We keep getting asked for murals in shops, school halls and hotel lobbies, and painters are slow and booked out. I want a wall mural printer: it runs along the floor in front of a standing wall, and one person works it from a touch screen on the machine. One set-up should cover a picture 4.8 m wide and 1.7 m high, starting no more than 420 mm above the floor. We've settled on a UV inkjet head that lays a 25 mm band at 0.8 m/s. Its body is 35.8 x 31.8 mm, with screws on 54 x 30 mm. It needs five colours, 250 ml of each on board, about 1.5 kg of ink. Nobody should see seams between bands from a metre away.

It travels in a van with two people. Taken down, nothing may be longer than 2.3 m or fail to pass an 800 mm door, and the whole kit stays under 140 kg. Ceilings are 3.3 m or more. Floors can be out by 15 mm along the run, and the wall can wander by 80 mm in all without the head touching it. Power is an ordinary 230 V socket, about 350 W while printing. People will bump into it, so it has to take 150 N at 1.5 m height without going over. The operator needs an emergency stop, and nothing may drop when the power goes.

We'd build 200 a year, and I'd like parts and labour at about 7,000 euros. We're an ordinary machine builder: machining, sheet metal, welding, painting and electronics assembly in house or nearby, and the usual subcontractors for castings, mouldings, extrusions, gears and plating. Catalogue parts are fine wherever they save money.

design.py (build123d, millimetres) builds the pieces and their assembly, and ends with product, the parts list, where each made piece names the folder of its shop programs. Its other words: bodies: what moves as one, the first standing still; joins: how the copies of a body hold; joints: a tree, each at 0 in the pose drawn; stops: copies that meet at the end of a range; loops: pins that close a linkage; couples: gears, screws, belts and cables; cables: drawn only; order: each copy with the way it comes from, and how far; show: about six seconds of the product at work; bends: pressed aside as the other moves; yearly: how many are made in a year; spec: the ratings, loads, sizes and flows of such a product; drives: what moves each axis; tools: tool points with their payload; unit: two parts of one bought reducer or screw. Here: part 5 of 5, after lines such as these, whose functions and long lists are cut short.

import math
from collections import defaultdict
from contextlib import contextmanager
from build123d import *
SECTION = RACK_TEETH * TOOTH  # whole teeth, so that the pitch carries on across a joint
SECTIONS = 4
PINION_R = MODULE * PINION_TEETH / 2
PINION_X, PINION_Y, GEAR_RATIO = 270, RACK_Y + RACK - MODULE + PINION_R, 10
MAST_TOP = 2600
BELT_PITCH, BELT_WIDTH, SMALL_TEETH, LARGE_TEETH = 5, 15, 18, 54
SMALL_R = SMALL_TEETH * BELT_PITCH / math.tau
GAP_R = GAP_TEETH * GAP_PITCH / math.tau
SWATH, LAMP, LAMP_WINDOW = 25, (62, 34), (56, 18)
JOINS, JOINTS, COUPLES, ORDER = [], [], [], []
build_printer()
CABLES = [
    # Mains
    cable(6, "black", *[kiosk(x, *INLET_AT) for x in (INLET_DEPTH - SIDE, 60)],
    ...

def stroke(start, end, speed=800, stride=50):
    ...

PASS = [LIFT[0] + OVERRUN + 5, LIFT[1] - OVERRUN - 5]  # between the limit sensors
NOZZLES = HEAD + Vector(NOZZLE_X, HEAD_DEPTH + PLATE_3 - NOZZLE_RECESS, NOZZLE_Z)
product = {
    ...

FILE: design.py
    "couples": [
        {"follows": "pinion", "drive": "travel", "ratio": -math.degrees(1 / PINION_R), "between": ["Pinion-1", "Rack-2"]},
        {"follows": "travel rotor", "drive": "pinion", "ratio": GEAR_RATIO, "between": ["Gearbox sun-1", "Gearbox carrier-1"], "unit": True},
        {"follows": "lift shaft", "drive": "lift", "ratio": math.degrees(1 / SMALL_R), "between": ["Small pulley-1", "Lift belt clamp-1"],
         "belt": "Lift belt-1"},
        {"follows": "idler", "drive": "lift shaft", "ratio": 1, "between": ["Idler wheel-1", "Small pulley-1"], "belt": "Lift belt-1"},
        {"follows": "lift rotor", "drive": "lift shaft", "ratio": LARGE_TEETH / SMALL_TEETH, "between": ["Small pulley-2", "Large pulley-1"],
         "belt": "Stage belt-1"},
        {"follows": "gap rotor", "drive": "gap", "ratio": math.degrees(1 / GAP_R), "between": ["Gap pulley-1", "Gap belt clamp-1"],
         "belt": "Gap belt-1"},
        {"follows": "gap idler", "drive": "gap rotor", "ratio": 1, "between": ["Gap idler wheel-1", "Gap pulley-1"], "belt": "Gap belt-1"},
        *COUPLES,
    ],
    "drives": [
        # 1.2 N m running and 1.9 holding, x 10 x 0.9, on a radius of 15
        {"joint": "travel", "by": ["Travel motor-1", "Travel rotor-1"], "rated": 700, "peak": 1100, "speed": 100, "brake": False},
        # 1.27 N m and 3.8 at peak, x 3 x 0.9, on a radius of 14.3
        {"joint": "lift", "by": ["Lift servo-1", "Lift rotor-1"], "rated": 235, "peak": 700, "speed": 800, "brake": True},
        # 0.28 N m running and 0.4 holding, x 0.95, on a radius of 6.4
        {"joint": "gap", "by": ["Gap motor-1", "Gap rotor-1"], "rated": 40, "peak": 59, "speed": 30, "brake": False},
    ],
    "tools": [{"on": "Print head-1", "at": list(NOZZLES), "payload_kg": 1.5}],  # the load is the ink, which rides in the tanks
    # 230 V, 6 A: inlet with fuse, main switch, breaker; from there the 24 V supply, and through the contactor the servo driver and the 48 V supply.
    # 24 V, 14.6 A: from its supply over the terminals to the computer (1.3 A) and the main board (fuse 5 A), and on to the head board's logic.
    # Safety relay: the stop button's two contacts on its two inputs, and the contactor's mirror contact in its reset loop, which the main board
    #   closes only when the stop is reset on the screen.
    # 24 V switched, 3.7 A: through the safety relay's first contact to the contactor's coil, the lift brake, lamp, gap motor and 42 V converter.
    # 24 V enable: through the safety relay's second contact to both drivers.
    # 48 V, 7.3 A: from its supply to the stepper driver (5.6 A peak).
    # 42 V, 0.5 A: from a converter on the head board to the firing amplifier and the print head; on after the logic, off and bled before it.
    # 5 V and 3.3 V: from a converter and a regulator on each board.
    # Lift servo with its encoder: servo driver (8.5 A peak), over the lower plug. Its brake: main board, in the motor's cable.
    # Braking resistor: servo driver. A pass down returns 190 J at most, every 6 s: 32 W of its 100.
    # Travel motor with its encoder: stepper driver, over the lower plug. Lift encoder and both travel limits: main board, over the lower plug.
    # Earth: from the inlet to the kiosk's stud and the earth terminals; from there to door, supplies, servo driver, both sockets and base plate.
    # Fan and safety relay: main board. Stop button: safety relay. Power button: computer.
    # Gap motor and limits, lift home and limits, wall sensors, lamp, pointer, stirrer and print head: head board, over the upper plug and the chain.
    # In the chain: PUR drag-chain cables, 4 x 0.75 mm2 for power, rated for bends of 7.5 d, and four screened pairs for data, rated for 10 d.
    # 900 nozzles x 2 bits x 11.3 kHz = 20.4 Mbit/s, 6.7 MB a pass. It comes by high-speed USB into the main board's 8 MB, and goes up
    #   the chain at 32 Mbit/s on LVDS pairs for clock and data; a third pair fires each row from the lift encoder, and a fourth answers.
    # Homing: the travel runs to its left limit; the lift runs down to its bottom limit, then up to the flag.
    "cables": CABLES,
    "order": ORDER,
    "show": [
        {"move": {"gap": 20}, "seconds": 0.7},
        *stroke(0, PASS[1]),
        {"move": {"travel": SWATH}, "seconds": 0.3},
        *stroke(PASS[1], PASS[0]),
        {"move": {"travel": 2 * SWATH}, "seconds": 0.3},
        *stroke(PASS[0], 0),
        {"move": {"gap": -25, "travel": 200}, "seconds": 1.5},
    ],
    "spec": {"grams": 125000, "size": [SECTIONS * SECTION, None, MAST_TOP], "volts": 230, "watts": 350},
}
